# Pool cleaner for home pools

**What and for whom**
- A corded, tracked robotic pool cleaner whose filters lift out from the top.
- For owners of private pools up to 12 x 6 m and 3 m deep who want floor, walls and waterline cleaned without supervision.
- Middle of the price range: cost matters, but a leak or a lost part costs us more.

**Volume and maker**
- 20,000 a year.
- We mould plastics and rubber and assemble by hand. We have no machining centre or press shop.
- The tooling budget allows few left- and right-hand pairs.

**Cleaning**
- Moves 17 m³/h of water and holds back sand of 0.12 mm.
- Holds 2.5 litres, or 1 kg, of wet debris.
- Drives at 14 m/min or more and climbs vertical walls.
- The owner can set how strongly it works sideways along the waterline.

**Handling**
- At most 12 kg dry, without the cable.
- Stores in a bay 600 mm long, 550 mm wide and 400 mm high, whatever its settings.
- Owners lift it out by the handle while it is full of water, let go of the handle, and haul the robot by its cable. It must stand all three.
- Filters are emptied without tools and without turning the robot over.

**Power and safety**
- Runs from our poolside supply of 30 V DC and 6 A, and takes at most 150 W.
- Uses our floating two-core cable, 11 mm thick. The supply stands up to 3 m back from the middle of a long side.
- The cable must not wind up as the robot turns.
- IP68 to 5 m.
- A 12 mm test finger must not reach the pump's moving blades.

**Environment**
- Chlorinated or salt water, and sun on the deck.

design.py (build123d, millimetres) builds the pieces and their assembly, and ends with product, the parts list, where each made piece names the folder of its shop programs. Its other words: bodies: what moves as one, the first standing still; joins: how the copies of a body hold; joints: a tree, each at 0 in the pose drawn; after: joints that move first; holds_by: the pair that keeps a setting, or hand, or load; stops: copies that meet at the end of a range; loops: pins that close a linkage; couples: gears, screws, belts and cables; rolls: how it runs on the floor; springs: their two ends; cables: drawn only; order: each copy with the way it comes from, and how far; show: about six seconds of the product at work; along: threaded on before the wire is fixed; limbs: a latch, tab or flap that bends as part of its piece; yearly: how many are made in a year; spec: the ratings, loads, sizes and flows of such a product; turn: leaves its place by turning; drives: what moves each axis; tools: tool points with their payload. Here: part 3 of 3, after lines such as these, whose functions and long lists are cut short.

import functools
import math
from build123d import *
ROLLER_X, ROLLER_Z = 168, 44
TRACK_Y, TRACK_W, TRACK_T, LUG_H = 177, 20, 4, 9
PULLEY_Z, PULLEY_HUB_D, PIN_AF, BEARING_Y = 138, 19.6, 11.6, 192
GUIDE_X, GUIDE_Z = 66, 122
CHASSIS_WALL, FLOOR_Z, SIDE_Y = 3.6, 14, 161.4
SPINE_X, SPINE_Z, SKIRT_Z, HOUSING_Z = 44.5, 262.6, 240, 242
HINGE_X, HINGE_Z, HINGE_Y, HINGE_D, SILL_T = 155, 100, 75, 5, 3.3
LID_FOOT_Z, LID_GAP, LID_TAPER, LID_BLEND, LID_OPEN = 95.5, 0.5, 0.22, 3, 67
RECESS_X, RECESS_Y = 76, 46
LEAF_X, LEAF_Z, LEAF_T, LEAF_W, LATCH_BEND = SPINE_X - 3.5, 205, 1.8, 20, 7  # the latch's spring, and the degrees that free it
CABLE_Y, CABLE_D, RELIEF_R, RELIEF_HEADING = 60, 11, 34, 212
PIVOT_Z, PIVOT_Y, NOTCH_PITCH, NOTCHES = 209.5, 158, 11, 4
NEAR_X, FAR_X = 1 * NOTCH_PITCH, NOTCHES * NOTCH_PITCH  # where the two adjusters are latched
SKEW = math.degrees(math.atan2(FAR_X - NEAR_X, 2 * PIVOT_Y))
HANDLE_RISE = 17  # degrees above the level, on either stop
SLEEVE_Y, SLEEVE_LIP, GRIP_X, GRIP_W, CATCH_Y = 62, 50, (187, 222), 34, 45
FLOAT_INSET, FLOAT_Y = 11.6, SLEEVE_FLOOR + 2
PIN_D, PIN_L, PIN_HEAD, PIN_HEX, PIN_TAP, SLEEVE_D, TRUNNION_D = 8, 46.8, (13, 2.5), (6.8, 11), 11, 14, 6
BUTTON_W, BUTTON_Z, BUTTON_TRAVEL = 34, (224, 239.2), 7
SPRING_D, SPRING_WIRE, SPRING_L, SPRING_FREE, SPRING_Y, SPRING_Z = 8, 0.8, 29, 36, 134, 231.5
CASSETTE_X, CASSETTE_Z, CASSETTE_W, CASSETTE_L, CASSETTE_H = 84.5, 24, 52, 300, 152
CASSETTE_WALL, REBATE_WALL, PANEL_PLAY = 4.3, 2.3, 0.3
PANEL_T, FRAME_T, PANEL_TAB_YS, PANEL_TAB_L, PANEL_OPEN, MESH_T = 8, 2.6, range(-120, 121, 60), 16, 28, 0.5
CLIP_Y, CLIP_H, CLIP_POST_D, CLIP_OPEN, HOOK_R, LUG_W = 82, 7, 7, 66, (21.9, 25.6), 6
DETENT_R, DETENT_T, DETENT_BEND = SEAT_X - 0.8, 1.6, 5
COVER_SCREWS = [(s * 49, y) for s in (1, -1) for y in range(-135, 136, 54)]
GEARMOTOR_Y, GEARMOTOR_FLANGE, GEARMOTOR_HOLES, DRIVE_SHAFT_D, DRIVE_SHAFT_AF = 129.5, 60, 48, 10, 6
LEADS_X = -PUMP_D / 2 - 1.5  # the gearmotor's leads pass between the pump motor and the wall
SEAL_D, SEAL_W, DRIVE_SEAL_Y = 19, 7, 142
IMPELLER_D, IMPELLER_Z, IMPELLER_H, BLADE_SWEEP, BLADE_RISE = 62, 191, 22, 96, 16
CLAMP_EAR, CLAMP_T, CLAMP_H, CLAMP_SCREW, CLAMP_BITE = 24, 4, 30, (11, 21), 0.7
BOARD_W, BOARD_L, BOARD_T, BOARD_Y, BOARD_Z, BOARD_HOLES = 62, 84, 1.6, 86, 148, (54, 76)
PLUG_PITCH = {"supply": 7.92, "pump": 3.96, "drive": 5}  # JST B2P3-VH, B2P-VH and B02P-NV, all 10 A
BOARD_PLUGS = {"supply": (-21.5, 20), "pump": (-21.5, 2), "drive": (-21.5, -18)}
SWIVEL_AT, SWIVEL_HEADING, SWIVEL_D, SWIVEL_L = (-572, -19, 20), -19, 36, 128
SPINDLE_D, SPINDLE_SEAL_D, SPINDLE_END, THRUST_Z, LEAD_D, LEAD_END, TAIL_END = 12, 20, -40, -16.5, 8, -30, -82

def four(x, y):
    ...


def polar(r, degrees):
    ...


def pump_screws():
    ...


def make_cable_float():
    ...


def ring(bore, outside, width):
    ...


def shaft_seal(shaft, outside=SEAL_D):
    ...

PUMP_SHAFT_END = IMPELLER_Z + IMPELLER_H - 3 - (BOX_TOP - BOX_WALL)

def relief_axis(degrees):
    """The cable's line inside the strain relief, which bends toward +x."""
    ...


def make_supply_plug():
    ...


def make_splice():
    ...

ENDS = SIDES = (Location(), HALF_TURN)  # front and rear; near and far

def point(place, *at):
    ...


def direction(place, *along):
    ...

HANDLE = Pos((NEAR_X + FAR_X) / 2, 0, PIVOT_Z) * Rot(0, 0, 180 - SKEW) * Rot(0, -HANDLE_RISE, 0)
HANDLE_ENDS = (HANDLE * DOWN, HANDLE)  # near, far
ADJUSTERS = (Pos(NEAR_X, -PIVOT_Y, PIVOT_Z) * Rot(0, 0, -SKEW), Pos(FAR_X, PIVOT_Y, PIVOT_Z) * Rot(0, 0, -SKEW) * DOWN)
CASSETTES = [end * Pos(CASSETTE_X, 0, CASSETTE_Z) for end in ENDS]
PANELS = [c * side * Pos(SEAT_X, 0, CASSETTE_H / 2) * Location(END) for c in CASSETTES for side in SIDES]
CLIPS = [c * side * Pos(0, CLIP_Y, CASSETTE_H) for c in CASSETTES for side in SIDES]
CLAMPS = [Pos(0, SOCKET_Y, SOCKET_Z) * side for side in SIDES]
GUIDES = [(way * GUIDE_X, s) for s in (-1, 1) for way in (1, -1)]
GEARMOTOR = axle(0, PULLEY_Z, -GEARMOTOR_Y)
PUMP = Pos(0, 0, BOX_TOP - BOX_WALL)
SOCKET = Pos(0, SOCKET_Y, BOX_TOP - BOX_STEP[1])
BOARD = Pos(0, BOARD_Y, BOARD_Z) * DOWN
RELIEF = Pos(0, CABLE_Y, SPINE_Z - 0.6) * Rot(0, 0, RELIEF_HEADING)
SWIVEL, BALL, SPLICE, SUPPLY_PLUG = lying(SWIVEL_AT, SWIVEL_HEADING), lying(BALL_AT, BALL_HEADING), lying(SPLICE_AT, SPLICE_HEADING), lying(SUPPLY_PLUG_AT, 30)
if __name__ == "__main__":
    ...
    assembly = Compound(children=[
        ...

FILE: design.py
        SWIVEL * Pos(0, 0, THRUST_Z) * ring(15.9, 24, 6),  # Swivel bearing outer ring-1
        SWIVEL * Pos(0, 0, -3 - SEAL_W) * shaft_seal(SPINDLE_D, SPINDLE_SEAL_D),  # Swivel seal-1
        SPLICE * make_splice(),  # Cable splice-1
        BALL * make_cable_float(),  # Cable float-1
        SUPPLY_PLUG * make_supply_plug(),  # Supply plug-1
    ])

# ================================================================ the product
BLUE, WHITE, CREAM, BLACK = "#7388d8 plastic", "#e9e9e9 plastic", "#e4e2da plastic", "black plastic"


def made(name, material, finish, **more):
    return {name: {"folder": name.lower().replace(" ", "_"), "material": material, "finish": finish, **more}}


def bought(name, what, material=None, finish=None, **more):
    return {name: {"bought": what, **({"material": material} if material else {}), **({"finish": finish} if finish else {}), **more}}


def screw(name, what):
    return bought(name, what, "stainless steel 316", "stainless steel")


def tapped(places, depth):
    return [{"male": False, "d": 4, "pitch": 0.7, "from": [x, y, z], "to": [x, y, z - depth]} for x, y, z in places]


def copies(name, *numbers):
    return [f"{name}-{n}" for n in numbers]


def hinge(name, at, axis, on="chassis", moves=None, **more):
    return {"name": name, "type": "hinge", "on": on, "moves": moves or name, "at": list(at), "axis": list(axis), **more}


def slide(name, at, axis, reach, on="chassis", **more):
    return {"name": name, "type": "slide", "on": on, "moves": name, "at": list(at), "axis": list(axis), "range": reach, **more}


def limb(name, of, place, box, root, axis, bend):
    return {"name": name, "of": of, "box": box, "at": point(place, *root), "axis": direction(place, *axis), "range": [0, bend]}


def put(names, way=None, travel=40, **more):
    return {"put": [names] if isinstance(names, str) else names, **({"from": list(way), "travel": travel} if way else {}), **more}


def roller_copies(n):
    ends = (2 * n - 1, 2 * n)
    return [f"Roller tube-{n}", *copies("Roller core", *range(4 * n - 3, 4 * n + 1)), *[c for name in ("Brush skin", "Climbing ring", "Track wheel", "Wheel flange") for c in copies(name, *ends)]]


def cassette_copies(n):
    return [f"Cassette-{n}", f"Inlet flap-{n}", *copies("Clip screw", 2 * n - 1, 2 * n)]


def cassette_out(k):
    """What moves before the cassette of panel or clip k is in the hand."""
    _, end, way = FRONT_REAR[(k - 1) // 2]
    return {f"{end} latch": LATCH_BEND, "handle swing": 0 if way > 0 else SWING, f"{end} lid": LID_OPEN, f"{end} cassette": CASSETTE_OUT}


def clips_open(k):
    return {name: value for j in ((1, 2) if k < 3 else (3, 4)) for name, value in ((f"detent {j}", DETENT_BEND), (f"clip {j}", CLIP_OPEN))}


def panel_hinge(k):
    """The edge of its tabs' slots, about which panel k tips outward."""
    return point(PANELS[k - 1], 0, REBATE_WALL - CASSETTE_H / 2, FRAME_T + 0.05), direction(PANELS[k - 1], 1, 0, 0)


GEARMOTOR_NAME = "DC gear motor 24 V 30 W, 50:1, 72 rpm, 3 N m, 60 mm square flange, 16 mm spigot, 10 mm shaft with two flats"
PUMP_NAME = "DC motor 24 V 80 W, 2800 rpm, 0.28 N m, 66 mm, 16 mm spigot"
SLIP_RING_NAME = "slip ring capsule, 2 ways, 10 A"
X, Y, Z = (1, 0, 0), (0, 1, 0), (0, 0, 1)
BELOW, NEAR = (0, 0, -1), (0, -1, 0)
PIVOT_AXIS = direction(HANDLE, 0, -1, 0)
SWING = 180 - 2 * HANDLE_RISE
SKEW_BACK = SKEW + math.degrees(math.atan2(FAR_X + NEAR_X, 2 * PIVOT_Y))
CASSETTE_OUT = 250
BUTTONS_IN = {"near button": BUTTON_TRAVEL, "far button": BUTTON_TRAVEL}
FRONT_REAR, NEAR_FAR = ((1, "front", 1), (2, "rear", -1)), ((1, "near", -1), (2, "far", 1))


def roller_steps(n):
    steps = [put(f"Roller tube-{n}")]
    for end, way in ((2 * n - 1, NEAR), (2 * n, Y)):
        steps += [put(f"Roller core-{2 * end - 1}", way, 190), put(f"Roller core-{2 * end}", way, 115), put(f"Brush skin-{end}", way, 190), put(f"Climbing ring-{end}", way, 80)]
        steps += [put(f"Track wheel-{end}", way), put(f"Wheel flange-{end}", way), put(f"Roller cap-{end}", way)]
    return [{"group": f"roller {n}", "steps": steps}]


def cassette_steps(n, way):
    steps = [put(f"Cassette-{n}"), put(f"Inlet flap-{n}", path=[[0, 0, 12], [way * 60, 0, 0]])]
    for k, side in ((2 * n - 1, way), (2 * n, -way)):
        steps.append({"group": f"panel {k}", "steps": [put(f"Filter panel-{k}"), put(f"Filter mesh-{k}", (-side, 0, 0), 10)]})  # the mesh is moulded in
        steps.append(put(f"@panel {k}", path=[[side, 0, 6], [side * 40, 0, 0]], turn=dict(zip(("at", "axis"), panel_hinge(k)), angle=10)))
    steps += [put(copies(name, 2 * n - 1, 2 * n), Z, 20) for name in ("Panel clip", "Clip screw")]
    return [{"group": f"cassette {n}", "steps": steps}, put(f"@cassette {n}", Z, 200)]


def adjuster_steps(n, s):
    """The pivot screw goes in while the pin's head can still be backed."""
    inward, outward = direction(HANDLE, 0, s, 0), direction(HANDLE, 0, -s, 0)
    return [
        put(f"Adjuster-{n}", path=[direction(HANDLE, 0, s * 50, 0), [0, 0, -60]]),
        put(f"Handle pin-{n}", inward, 60), put(f"Arm cover-{n}", outward, 20), put([f"Pivot screw-{n}", f"Arm screw-{n}"], outward, 30),
        put(f"Adjuster latch-{n}", path=[[0, -s * 32, 0], [0, 0, -60]]),
        {"group": f"guide {n}", "steps": [put(f"Adjuster guide-{n}"), put(f"Adjuster spring-{n}", (0, s, 0))]},
        put(f"@guide {n}", path=[[0, -s * 36, 0], [0, 0, -60]]),
        put(copies("Guide screw", 2 * n - 1, 2 * n), (0, s, 0), 20), put(copies("Ear screw", 2 * n - 1, 2 * n), BELOW, 60),
    ]

def lead(finish, d, *through):
    return {"d": d, "finish": finish, "through": [["chassis", list(at), list(way)] for at, way in through]}


def wire(colour, *through):
    return lead(f"{colour} plastic", 2, *through)


def board_pin(plug, k):
    x, y = BOARD_PLUGS[plug]
    return point(BOARD, x, y + (0.5 - k) * PLUG_PITCH[plug], BOARD_T)


def on_axis(place, z, way=1):
    return point(place, 0, 0, z), direction(place, 0, 0, way)


def in_relief(degrees):
    at, along = relief_axis(degrees)
    return point(RELIEF, *at), direction(RELIEF, *along)


product = {
    "name": "Robotic pool cleaner",
    "yearly": 20000,
    "pieces": {
        **made("Chassis", "ABS", CREAM), **made("Drain valve", "rubber EPDM", "black rubber"), **made("Buoyancy block", "foam", "white foam"),
        **made("Trim weight", "stainless steel 316", "stainless steel"),
        **made("Side plate", "ASA", BLUE), **made("Corner fin right", "rubber EPDM", "black rubber"), **made("Corner fin left", "rubber EPDM", "black rubber"),
        **made("Top frame", "ASA", BLUE), **made("Outlet grille", "ASA", BLUE), **made("Lid", "ASA", WHITE), **made("Lid latch", "acetal (POM)", "#8d8b86 plastic"),
        **made("Handle", "ASA", BLUE), **made("Arm cover", "ASA", BLUE), **made("Handle pin", "stainless steel 316", "stainless steel", threads=tapped([(0, 0, 0)], PIN_TAP)),
        **made("Float shell", "ASA", BLUE), **made("Float core", "foam", "white foam"), **made("Float cap", "ASA", BLUE),
        **made("Adjuster", "PBT-GF30", CREAM), **made("Adjuster latch", "acetal (POM)", CREAM), **made("Adjuster guide", "PBT-GF30", "#77756c plastic"),
        **made("Adjuster spring", "stainless steel 304", "stainless steel"),
        **made("Track", "TPU", "#cfcdc6 rubber"),  # polyether, 95 Shore A
        **made("Pulley", "acetal (POM)", WHITE), **made("Drive pin", "PBT-GF30", WHITE), **made("Guide wheel", "acetal (POM)", WHITE),
        **made("Track wheel", "acetal (POM)", WHITE), **made("Wheel flange", "acetal (POM)", WHITE), **made("Roller cap", "PA6", WHITE),
        **made("Roller tube", "stainless steel 316", "stainless steel"), **made("Roller core", "PP", "grey plastic"),
        **made("Brush skin", "TPE", "#43454f rubber"),
        **made("Climbing ring", "foam", "white foam"),  # PVA sponge, which soaks and swells
        **made("Cassette", "PP", "dark grey plastic"), **made("Filter panel", "PP-GF30", BLACK), **made("Filter mesh", "fabric", "white fabric"),
        **made("Panel clip", "acetal (POM)", WHITE), **made("Inlet flap", "rubber EPDM", "black rubber"),
        **made("Motor box", "PP-GF30", BLACK), **made("Motor box cover", "PP-GF30", BLACK), **made("Motor box gasket", "rubber NBR", "black rubber"),
        **made("Impeller", "PBT-GF30", "#e6d9a8 plastic"), **made("Control board", "FR4", "green"), **made("Cable clamp", "PBT-GF30", WHITE),
        **made("Swivel body", "ASA", "#d9d6d2 plastic"), **made("Swivel cap", "ASA", "#d9d6d2 plastic"), **made("Swivel spindle", "ASA", BLACK), **made("Cable float", "foam", "#4f74b4 plastic"),
        **screw("Plate screw", "TAPPING 4.2x16"), **screw("Frame screw", "TAPPING 4.2x16"), **screw("Arm screw", "TAPPING 4.2x13"),
        **screw("Mount screw", "TAPPING 4.2x19"), **screw("Anchor screw", "TAPPING 4.2x19"), **screw("Weight screw", "TAPPING 4.2x32"),
        **screw("Cover screw", "TAPPING 3.5x13"), **screw("Ear screw", "TAPPING 3.5x13"), **screw("Latch screw", "TAPPING 3.5x13"),
        **screw("Clamp screw", "TAPPING 3.5x16"), **screw("Grille screw", "TAPPING 3.5x9.5"), **screw("Guide screw", "TAPPING 2.9x13"), **screw("Board screw", "TAPPING 2.9x9.5"),
        **bought("Clip screw", "collar-head tapping screw DIN 968 ST3.5x9.5", "stainless steel 316", "stainless steel", threads=[{"male": True, "d": 3.5, "pitch": -1.3, "from": [0, 0, 0], "to": [0, 0, -9.5]}]),
        **screw("Motor screw", "ISO7045 M4x12"), **screw("Impeller screw", "ISO7045 M4x12"), **screw("Pivot screw", "ISO7045 M4x12"),  # each with a locking patch on the thread
        **bought("Screw seal", "ORING 4x1", "rubber NBR"), **bought("Plug seal", "ORING 20.5x2", "rubber NBR"),
        **screw("Bearing inner ring", "BEARING 6002"), **screw("Bearing outer ring", "BEARING 6002"),  # one sealed stainless bearing, balls and seals left out
        **screw("Swivel bearing inner ring", "BEARING 6901"), **screw("Swivel bearing outer ring", "BEARING 6901"),
        **bought("Drive seal", "twin-lip shaft seal 10x19x7", "rubber NBR", "black rubber", grams=3),
        **bought("Swivel seal", "twin-lip shaft seal 12x20x7", "rubber NBR", "black rubber", grams=3),
        **bought("Pump seal", "twin-lip shaft seal 8x19x7", "rubber NBR", "black rubber", grams=3),
        **bought("Gearmotor", GEARMOTOR_NAME, "steel", "zinc steel", grams=1050, threads=tapped([(x, y, 0) for x, y in four(GEARMOTOR_HOLES / 2, GEARMOTOR_HOLES / 2)], 9)),
        **bought("Gearmotor shaft", GEARMOTOR_NAME, "stainless steel 316", "stainless steel", grams=40),
        **bought("Pump motor", PUMP_NAME, "steel", "dark grey paint", grams=900, threads=tapped([(x, y, 0) for x, y in pump_screws()], 10)),
        **bought("Pump rotor", PUMP_NAME, "stainless steel 316", "stainless steel", grams=400, threads=tapped([(0, 0, PUMP_SHAFT_END)], 12)),
        **bought("Desiccant", "silica gel sachet 20 g", "fabric", "#c9a678 paper", grams=20),
        **bought("Socket insert", "keyed 2-pin socket insert 10 A", "PBT-GF30", BLACK, grams=5),
        **bought("Cable plug", "keyed 2-pin IP68 plug 10 A, moulded on the floating cable", "PVC", WHITE, grams=18),
        **bought("Strain relief", "spiral cable strain relief, snap-in, for 11 mm cable", "TPE", "black rubber", grams=10),
        **bought("Slip ring", SLIP_RING_NAME, "PBT-GF30", BLACK, grams=30), **bought("Slip ring rotor", SLIP_RING_NAME, "stainless steel 316", BLACK, grams=20),
        **bought("Swivel potting", "polyurethane cable potting resin", "TPU", BLACK, grams=14),  # a two-part resin
        **bought("Spindle potting", "polyurethane potting resin for the lead", "TPU", BLACK, grams=2),
        **bought("Cable splice", "moulded cable splice", "PVC", "black rubber", grams=10),
        **bought("Supply plug", "keyed 2-pin twist-lock plug 30 V 10 A", "PVC", BLACK, grams=30),
    },
    "bodies": {
        "chassis": ["Chassis-1"],
        "drive pulley": ["Pulley-1", "Drive pin-1", "Gearmotor shaft-1", "Bearing outer ring-1"],
        "idle pulley": ["Pulley-2", "Bearing outer ring-2"],
        **{f"guide wheel {n}": [f"Guide wheel-{n}"] for n in (1, 2, 3, 4)},
        **{f"{end} roller": roller_copies(n) for n, end, _ in FRONT_REAR},
        "impeller": ["Impeller-1", "Impeller screw-1", "Pump rotor-1"],
        **{f"{side} adjuster": [f"Adjuster-{n}"] for n, side, _ in NEAR_FAR},
        **{f"{side} button": [f"Adjuster latch-{n}"] for n, side, _ in NEAR_FAR},
        "handle": ["Handle-1", *copies("Arm cover", 1, 2), *copies("Handle pin", 1, 2), *copies("Arm screw", 1, 2), *copies("Pivot screw", 1, 2)],
        **{f"{side} float": [f"Float shell-{n}", f"Float core-{n}", f"Float cap-{n}"] for n, side, _ in NEAR_FAR},
        **{f"{end} lid": [f"Lid-{n}", f"Lid latch-{n}", *copies("Latch screw", 2 * n - 1, 2 * n)] for n, end, _ in FRONT_REAR},
        **{f"{end} cassette": cassette_copies(n) for n, end, _ in FRONT_REAR},
        **{f"panel {k}": [f"Filter panel-{k}", f"Filter mesh-{k}"] for k in (1, 2, 3, 4)},
        **{f"clip {k}": [f"Panel clip-{k}"] for k in (1, 2, 3, 4)},
        "swivel": ["Swivel spindle-1", "Spindle potting-1", "Slip ring rotor-1", "Swivel bearing inner ring-1"],
    },
    "joins": [
        *[[f"Drain valve-{n}", "Chassis-1", "snap"] for n in (1, 2, 3, 4)],
        *[[f"Buoyancy block-{n}", "Chassis-1", "press"] for n in (1, 2, 3, 4)],
        *[[f"Roller cap-{n}", "Chassis-1", "snap"] for n in (1, 2, 3, 4)],
        *[[f"Corner fin {hand}-1", "Side plate-1", "snap"] for hand in ("right", "left")],
        *[[f"Bearing outer ring-{n}", f"Pulley-{n}", "press"] for n in (1, 2)],
        *[[f"Bearing inner ring-{n}", f"Side plate-{n}", "press"] for n in (1, 2)],
        *[[f"Wheel flange-{n}", f"Track wheel-{n}", "press"] for n in (1, 2, 3, 4)],
        *[[f"Track wheel-{n}", f"Roller tube-{(n + 1) // 2}", "press"] for n in (1, 2, 3, 4)],
        *[[f"Roller core-{n}", f"Roller tube-{(n + 3) // 4}", "press"] for n in range(1, 9)],
        *[[f"Brush skin-{(n + 1) // 2}", f"Roller core-{n}", "press"] for n in range(1, 9)],
        *[[f"Climbing ring-{n}", f"Brush skin-{n}", "press"] for n in (1, 2, 3, 4)],
        *[[f"Float cap-{n}", f"Float shell-{n}", "weld"] for n in (1, 2)],
        *[[f"Filter panel-{n}", f"Filter mesh-{n}", "overmould"] for n in (1, 2, 3, 4)],
        *[[f"Inlet flap-{n}", f"Cassette-{n}", "snap"] for n in (1, 2)],
        ["Drive seal-1", "Motor box-1", "press"], ["Pump seal-1", "Motor box-1", "press"], ["Socket insert-1", "Motor box-1", "press"],
        ["Desiccant-1", "Motor box cover-1", "press"], ["Strain relief-1", "Outlet grille-1", "snap"],
        ["Swivel potting-1", "Swivel body-1", "glue"], ["Slip ring-1", "Swivel potting-1", "glue"], ["Swivel seal-1", "Swivel cap-1", "press"], ["Swivel cap-1", "Swivel body-1", "weld"],
        ["Spindle potting-1", "Swivel spindle-1", "glue"], ["Slip ring rotor-1", "Spindle potting-1", "glue"],
        ["Swivel bearing outer ring-1", "Swivel cap-1", "press"], ["Swivel bearing inner ring-1", "Swivel spindle-1", "press"],
    ],
    "joints": [
        hinge("drive pulley", (0, -TRACK_Y, PULLEY_Z), Y),
        hinge("idle pulley", (0, TRACK_Y, PULLEY_Z), Y),
        *[hinge(f"guide wheel {n}", (x, s * TRACK_Y, GUIDE_Z), Y) for n, (x, s) in enumerate(GUIDES, 1)],
        *[hinge(f"{end} roller", (way * ROLLER_X, 0, ROLLER_Z), Y) for _, end, way in FRONT_REAR],
        hinge("impeller", (0, 0, IMPELLER_Z), Z),  # anticlockwise from above: the blades lift the water, and the drag tightens the screw
        *[slide(f"{side} button", (0, s * PIVOT_Y, SPRING_Z), (0, -s, 0), [0, BUTTON_TRAVEL]) for _, side, s in NEAR_FAR],
        # Each adjuster latches anywhere from -44 to 44, whatever the other does, so that the skew reaches 15.6 degrees either way,
        {"name": "handle skew", "type": "turn-slide", "on": "chassis", "moves": "near adjuster", "at": [NEAR_X, -PIVOT_Y, PIVOT_Z], "axis": list(X), "about": list(Z),
         "range": {"slide": [-FAR_X - NEAR_X, FAR_X - NEAR_X], "turn": [-0.1, SKEW_BACK]},
         "after": {**BUTTONS_IN, "handle skew.turn": SKEW}, "holds_by": ["Adjuster latch-1", "Adjuster-1"]},
        hinge("handle swing", (NEAR_X, -PIVOT_Y, PIVOT_Z), PIVOT_AXIS, "near adjuster", "handle", range=[0, SWING], holds_by="hand"),
        {"name": "far adjuster", "type": "turn-slide", "on": "chassis", "moves": "far adjuster", "at": [FAR_X, PIVOT_Y, PIVOT_Z], "axis": list(X), "about": list(Z),
         "range": {"slide": [-2 * FAR_X, 0.3], "turn": [-0.1, SKEW_BACK]},
         "after": BUTTONS_IN, "holds_by": ["Adjuster latch-2", "Adjuster-2"]},
        *[slide(f"{side} float", point(end, 225, -130, 0), direction(end, 0, -1, 0), [0, 150], "handle", comes_out=True, after={f"{side} prong": 5}, holds_by=[f"Float cap-{n}", "Handle-1"])
          for (n, side, _), end in zip(NEAR_FAR, HANDLE_ENDS)],
        *[hinge(f"{end} lid", (way * HINGE_X, 0, HINGE_Z), (0, way, 0), range=[0, LID_OPEN], after={f"{end} latch": LATCH_BEND, "handle swing": 0 if way > 0 else SWING}, holds_by=[f"Lid latch-{n}", "Top frame-1"]) for n, end, way in FRONT_REAR],
        # a cassette falls back on to its inlet collar, where the shut lid's ribs keep it
        *[slide(f"{end} cassette", (way * CASSETTE_X, 0, 60), Z, [0, CASSETTE_OUT], comes_out=True, after={f"{end} latch": LATCH_BEND, "handle swing": 0 if way > 0 else SWING, f"{end} lid": LID_OPEN}, holds_by="hand") for _, end, way in FRONT_REAR],
        *[hinge(f"clip {k}", point(place, 0, 0, CLIP_H / 2), Z, f"{FRONT_REAR[(k - 1) // 2][1]} cassette", range=[0, CLIP_OPEN], after={**cassette_out(k), f"detent {k}": DETENT_BEND}, holds_by=[f"Panel clip-{k}", f"Filter panel-{k}"])
          for k, place in enumerate(CLIPS, 1)],
        *[hinge(f"panel {k}", *panel_hinge(k), f"{FRONT_REAR[(k - 1) // 2][1]} cassette", range=[0, PANEL_OPEN], after={**cassette_out(k), **clips_open(k)}, holds_by=[f"Panel clip-{k}", f"Filter panel-{k}"])
          for k in (1, 2, 3, 4)],
        hinge("swivel", *on_axis(SWIVEL, THRUST_Z + 3)),
    ],
    "loops": [{"between": ["far adjuster", "handle"], "type": "slot", "at": point(ADJUSTERS[1], 0, y, 0), "axis": list(Z), "along": PIVOT_AXIS} for y in (-12, 12)],
    "stops": [
        *[{"joint": "handle swing", "at": at, "between": ["Handle-1", "Adjuster-1"]} for at in (0, SWING)],
        *[{"joint": f"{end} lid", "at": LID_OPEN, "between": [f"Lid-{n}", "Chassis-1"]} for n, end, _ in FRONT_REAR],
        *[{"joint": f"{end} cassette", "at": 0, "between": [f"Cassette-{n}", "Chassis-1"]} for n, end, _ in FRONT_REAR],
    ],
    "limbs": [
        *[limb(f"{end} latch", f"Lid latch-{n}", place, [[38, -50, LEAF_Z + 1.2], [RECESS_X - 0.3, 50, 255]], (LEAF_X + LEAF_T / 2, 0, LEAF_Z + 1.2), Y, LATCH_BEND) for (n, end, _), place in zip(FRONT_REAR, ENDS)],
        *[limb(f"{side} prong", f"Float cap-{n}", place, [[218, 3 - FLOAT_Y, -8], [228, -30, 8]], (GRIP_X[1] + 1.4, 3 - FLOAT_Y, 0), BELOW, 5) for (n, side, _), place in zip(NEAR_FAR, HANDLE_ENDS)],
        *[limb(f"detent {k}", f"Panel clip-{k}", place, [[6.6, -17, -1], [19.5, -1, CLIP_H + 1]], (6.6, -15, CLIP_H / 2), Z, DETENT_BEND) for k, place in enumerate(CLIPS, 1)],
        *[limb(f"{end} flap", f"Inlet flap-{n}", place, [[-10, -95, -0.2], [20, 95, 3]], (-10, 0, CASSETTE_WALL + 0.75), NEAR, 60) for (n, end, _), place in zip(FRONT_REAR, CASSETTES)],
    ],
    "springs": [{"copy": f"Adjuster spring-{n}", "from": ["chassis", [0, s * SPRING_Y, SPRING_Z]], "to": [f"{side} button", [0, s * (SPRING_Y + SPRING_L), SPRING_Z]]} for n, side, s in NEAR_FAR],
    "couples": [
        *[{"follows": f"{end} roller", "drive": "drive pulley", "between": [f"Track wheel-{2 * n - 1}", "Pulley-1"], "belt": "Track-1"} for n, end, _ in FRONT_REAR],
        {"follows": "idle pulley", "drive": "front roller", "between": ["Pulley-2", "Track wheel-2"], "belt": "Track-2"},
        *[{"follows": f"guide wheel {n}", "drive": "drive pulley", "between": [f"Guide wheel-{n}", "Pulley-1"], "belt": "Track-1", "crossed": True} for n in (1, 2)],
        *[{"follows": f"guide wheel {n + 2}", "drive": f"{end} roller", "between": [f"Guide wheel-{n + 2}", f"Track wheel-{2 * n}"], "belt": "Track-2", "crossed": True} for n, end, _ in FRONT_REAR],
    ],
    "drives": [
        {"joint": "drive pulley", "by": ["Gearmotor-1", "Gearmotor shaft-1"], "rated": 3, "peak": 6, "speed": 432},
        {"joint": "impeller", "by": ["Pump motor-1", "Pump rotor-1"], "rated": 0.28, "peak": 0.6, "speed": 16800},
    ],
    "rolls": {"along": list(X), "wheels": [["front roller", "Climbing ring-1"], ["front roller", "Climbing ring-2"], ["rear roller", "Climbing ring-3"], ["rear roller", "Climbing ring-4"]], "driven_by": "front roller"},
    "tools": [{"on": "Cassette-1", "at": [CASSETTE_X, 0, 60], "payload_kg": 0.5}, {"on": "Cassette-2", "at": [-CASSETTE_X, 0, 60], "payload_kg": 0.5}],  # wet debris
    # Rails and leads
    #   30 V DC, 6 A, from the poolside supply (a cabinet of its own; it shuts down on overload, and its switch stops both motors):
    #     supply plug -> floating cable -> slip ring -> black lead -> floating cable -> cable plug -> socket insert -> J1 and the 7 A fuse
    #   3.3 V, 0.1 A, and 12 V, 10 mA, from the board's regulators behind a 0.5 A fuse: microcontroller, gyroscope, tilt sensor, comparator; gate driver
    #   pump motor, 24 V by PWM, 4.2 A: low-side switch with a shunt, J2, red and black 1 mm2 leads; a comparator holds its peak to 9 A,
    #     which flows only while it starts, at a quarter of the duty, and then draws 2.3 A from the supply
    #   gearmotor, 24 V by PWM, 1.6 A, 3.2 A peak: current-limited bridge with a shunt and a fault line, J3, white and blue 1 mm2 leads
    #   the leads end in latching JST housings: VHR-3N with its middle way empty for J1, VHR-2N for J2, NVR-02 for J3
    #   the controller reads both shunts: it starts the motors in turn, keeps their sum under 5 A, and reverses or stops a stalled drive
    "cables": [
        lead("#3f62a0 rubber", CABLE_D, on_axis(SUPPLY_PLUG, 0), ((-962, 88, 6), (1, 0.5, 0)), on_axis(BALL, -40), on_axis(BALL, 22)),
        lead("black rubber", CABLE_D - 0.4, on_axis(BALL, 22), on_axis(SWIVEL, -SWIVEL_L - 8), on_axis(SWIVEL, TAIL_END)),
        lead("black rubber", LEAD_D, on_axis(SWIVEL, LEAD_END), on_axis(SWIVEL, 8), on_axis(SPLICE, -22)),
        lead("#3f62a0 rubber", CABLE_D, (point(SOCKET, 0, 0, 36), Z), on_axis(CLAMPS[0], CLAMP_H), ((0, CABLE_Y, 250), Z), in_relief(0), in_relief(42), in_relief(84), ((-82, 12, 268), (-0.62, -0.3, -0.72)), ((-165, 0, 170), (-0.6, 0, -0.8)),
             ((-280, 25, 35), (-0.7, 0.3, -0.6)), ((-420, 64, 6), (-1, -0.05, 0)), on_axis(SPLICE, 22, -1)),
        *[wire(colour, (point(SOCKET, x, 0, -12), BELOW), ((-34, 58 + k * 4, 146), BELOW), (board_pin("supply", k), Z)) for k, (colour, x) in enumerate((("red", 3.5), ("black", -3.5)))],
        *[wire(colour, (board_pin("pump", k), BELOW), ((way * 30, 40, 90), (0, -0.6, -0.8)), (point(PUMP, *polar(way * 36, 45), -104), Z)) for k, (colour, way) in enumerate((("red", 1), ("black", -1)))],
        *[wire(colour, (board_pin("drive", k), BELOW), ((LEADS_X, 30, 100 + 4 * k), NEAR), ((LEADS_X, -28, 104 + 4 * k), NEAR), (point(GEARMOTOR, x, -19.5, -88), Z)) for k, (colour, x) in enumerate((("white", -8), ("blue", 8)))],
    ],
    "order": [
        put("Chassis-1"), put(copies("Drain valve", 1, 2, 3, 4), BELOW, 15), put("Trim weight-1", Y, 50), put(copies("Weight screw", 1, 2), Y, 50),
        {"group": "motor unit", "steps": [
            put("Motor box-1"), put("Socket insert-1", Z),
            put(["Gearmotor-1", "Gearmotor shaft-1"], path=[[0, 36, 0], [0, 0, -120]]),
            *[put(copies(name, 1, 2, 3, 4), NEAR, 20) for name in ("Screw seal", "Motor screw")],
            put(["Pump motor-1", "Pump rotor-1"], BELOW, 160),
            *[put(copies(name, 5, 6, 7, 8), Z, 20) for name in ("Screw seal", "Motor screw")],
            put("Drive seal-1", NEAR, 30), put("Pump seal-1", Z, 40),  # over the shafts, once the spigots have centred them
            put("Control board-1", BELOW, 100), put(copies("Board screw", 1, 2, 3, 4), BELOW, 100),
            {"group": "cover", "steps": [put("Motor box cover-1"), put(["Desiccant-1", "Motor box gasket-1"], Z, 15)]}, put("@cover", BELOW, 25),
            put(copies("Cover screw", *range(1, len(COVER_SCREWS) + 1)), BELOW, 20), put("Impeller-1", Z, 30), put("Impeller screw-1", Z, 20)]},
        put("@motor unit", Z, 130), put(copies("Mount screw", 1, 2, 3, 4), Z, 130),
        *cassette_steps(1, 1), *cassette_steps(2, -1),
        {"group": "top", "steps": [
            put("Top frame-1"),
            *[step for n, _, way in FRONT_REAR for step in (
                {"group": f"lid {n}", "steps": [put(f"Lid-{n}"), put(f"Lid latch-{n}", (-way, 0, 0), 50), put(copies("Latch screw", 2 * n - 1, 2 * n), (-way, 0, 0), 50)]},
                put(f"@lid {n}", (way, 0, 0), 130))],
            put("Handle-1", Z, 120), *adjuster_steps(1, -1), *adjuster_steps(2, 1)]},
        put("@top", Z, 200), put(copies("Frame screw", *range(1, 9)), BELOW, 100),
        # the cable comes finished, with the strain relief loose on it; its plug is passed through the grille's hole before the clamp goes on
        {"group": "plug", "steps": [
            put("Cable plug-1"), put("Plug seal-1", BELOW, 20),
            *[put(f"{name}-{n}", (way, 0, 0), 30) for name in ("Cable clamp", "Clamp screw") for n, _, way in FRONT_REAR]]},
        put("@plug", Z, 110), put(copies("Anchor screw", 1, 2), Z, 90),
        put("Outlet grille-1", Z, 80), put(copies("Grille screw", 1, 2, 3), Z, 20), put("Strain relief-1", Z, 20),
        *[step for n, _, way in FRONT_REAR for step in (*roller_steps(n), put(f"@roller {n}", (way, 0, -1), 90))],
        put("Drive pin-1", NEAR, 60),
        *[step for n, _, s in NEAR_FAR for step in (
            {"group": f"pulley {n}", "steps": [put(f"Pulley-{n}"), put([f"Bearing outer ring-{n}", f"Bearing inner ring-{n}"], (0, s, 0), 15)]}, put(f"@pulley {n}", (0, s, 0), 45),
            put(copies("Guide wheel", 2 * n - 1, 2 * n), (0, s, 0)), put(copies("Buoyancy block", 3 - n, 5 - n), (0, s, 0), 45),
            put(f"Track-{n}", in_place="wound"),  # an endless loop that is stretched over the wheels
            put(f"Side plate-{n}", (0, s, 0), 50), put(copies("Plate screw", *range(4 * n - 3, 4 * n + 1)), (0, s, 0), 35))],
        put(["Corner fin right-1", "Corner fin left-1"], NEAR, 20),
        *[step for (n, _, s), end in zip(NEAR_FAR, HANDLE_ENDS) for step in (
            {"group": f"float {n}", "steps": [put(f"Float shell-{n}"), put(f"Float core-{n}", direction(end, 0, 1, 0), 130), put(f"Float cap-{n}", direction(end, 0, 1, 0), 15)]},
            put(f"@float {n}", direction(end, 0, -1, 0), 160))],
        {"group": "swivel", "steps": [
            {"group": "swivel head", "steps": [
                put("Swivel cap-1"), put("Swivel seal-1", direction(SWIVEL, 0, 0, -1)), put(["Swivel bearing outer ring-1", "Swivel bearing inner ring-1"], direction(SWIVEL, 0, 0, -1)),
                put("Swivel spindle-1", direction(SWIVEL, 0, 0, -1)), put("Spindle potting-1", in_place="poured"), put(["Slip ring-1", "Slip ring rotor-1"], direction(SWIVEL, 0, 0, -1))]},
            put("Swivel body-1"), put("Swivel potting-1", in_place="poured"), put("@swivel head", direction(SWIVEL, 0, 0, 1), 80)]},
        put("@swivel", Z), put(["Cable splice-1", "Cable float-1", "Supply plug-1"], Z),
    ],
    "show": [
        {"move": {"drive pulley": 480, "impeller": 2880, "handle swing": SWING / 2}, "seconds": 2, "steady": True},
        {"move": {"drive pulley": 0, "impeller": 5760, "swivel": 180}, "seconds": 2, "steady": True},
        {"move": {"handle swing": 0, "front latch": LATCH_BEND}, "seconds": 0.5},
        {"move": {"front lid": LID_OPEN}, "seconds": 0.6},
        {"move": {"front cassette": CASSETTE_OUT, "detent 1": DETENT_BEND, "detent 2": DETENT_BEND}, "seconds": 0.8},
        {"move": {"clip 1": CLIP_OPEN, "clip 2": CLIP_OPEN}, "seconds": 0.3},
        {"move": {"panel 1": PANEL_OPEN}, "seconds": 0.4},
    ],
    "spec": {
        "grams": 10500, "volts": 30, "watts": 150, "ip": 68,
        "loads": [{"joint": "drive pulley", "newton_metres": 3}, {"in": "Motor box-1", "bar": 0.5}],  # 5 m of water, which presses from outside
        "flows": [
            *[{"of": "water", "bar": 0.05, "in": [way * CASSETTE_X, 0, FLOOR_Z + 2], "out": [way * CASSETTE_X, 0, 100], "open": {f"{end} flap": 60}, "shut": {f"{end} flap": 0}} for _, end, way in FRONT_REAR],
            {"of": "water", "bar": 0.05, "in": [50, 0, 120], "out": [*polar(19.5, 22.5), SPINE_Z - 1.5], "bore": 5},
        ],
    },
}
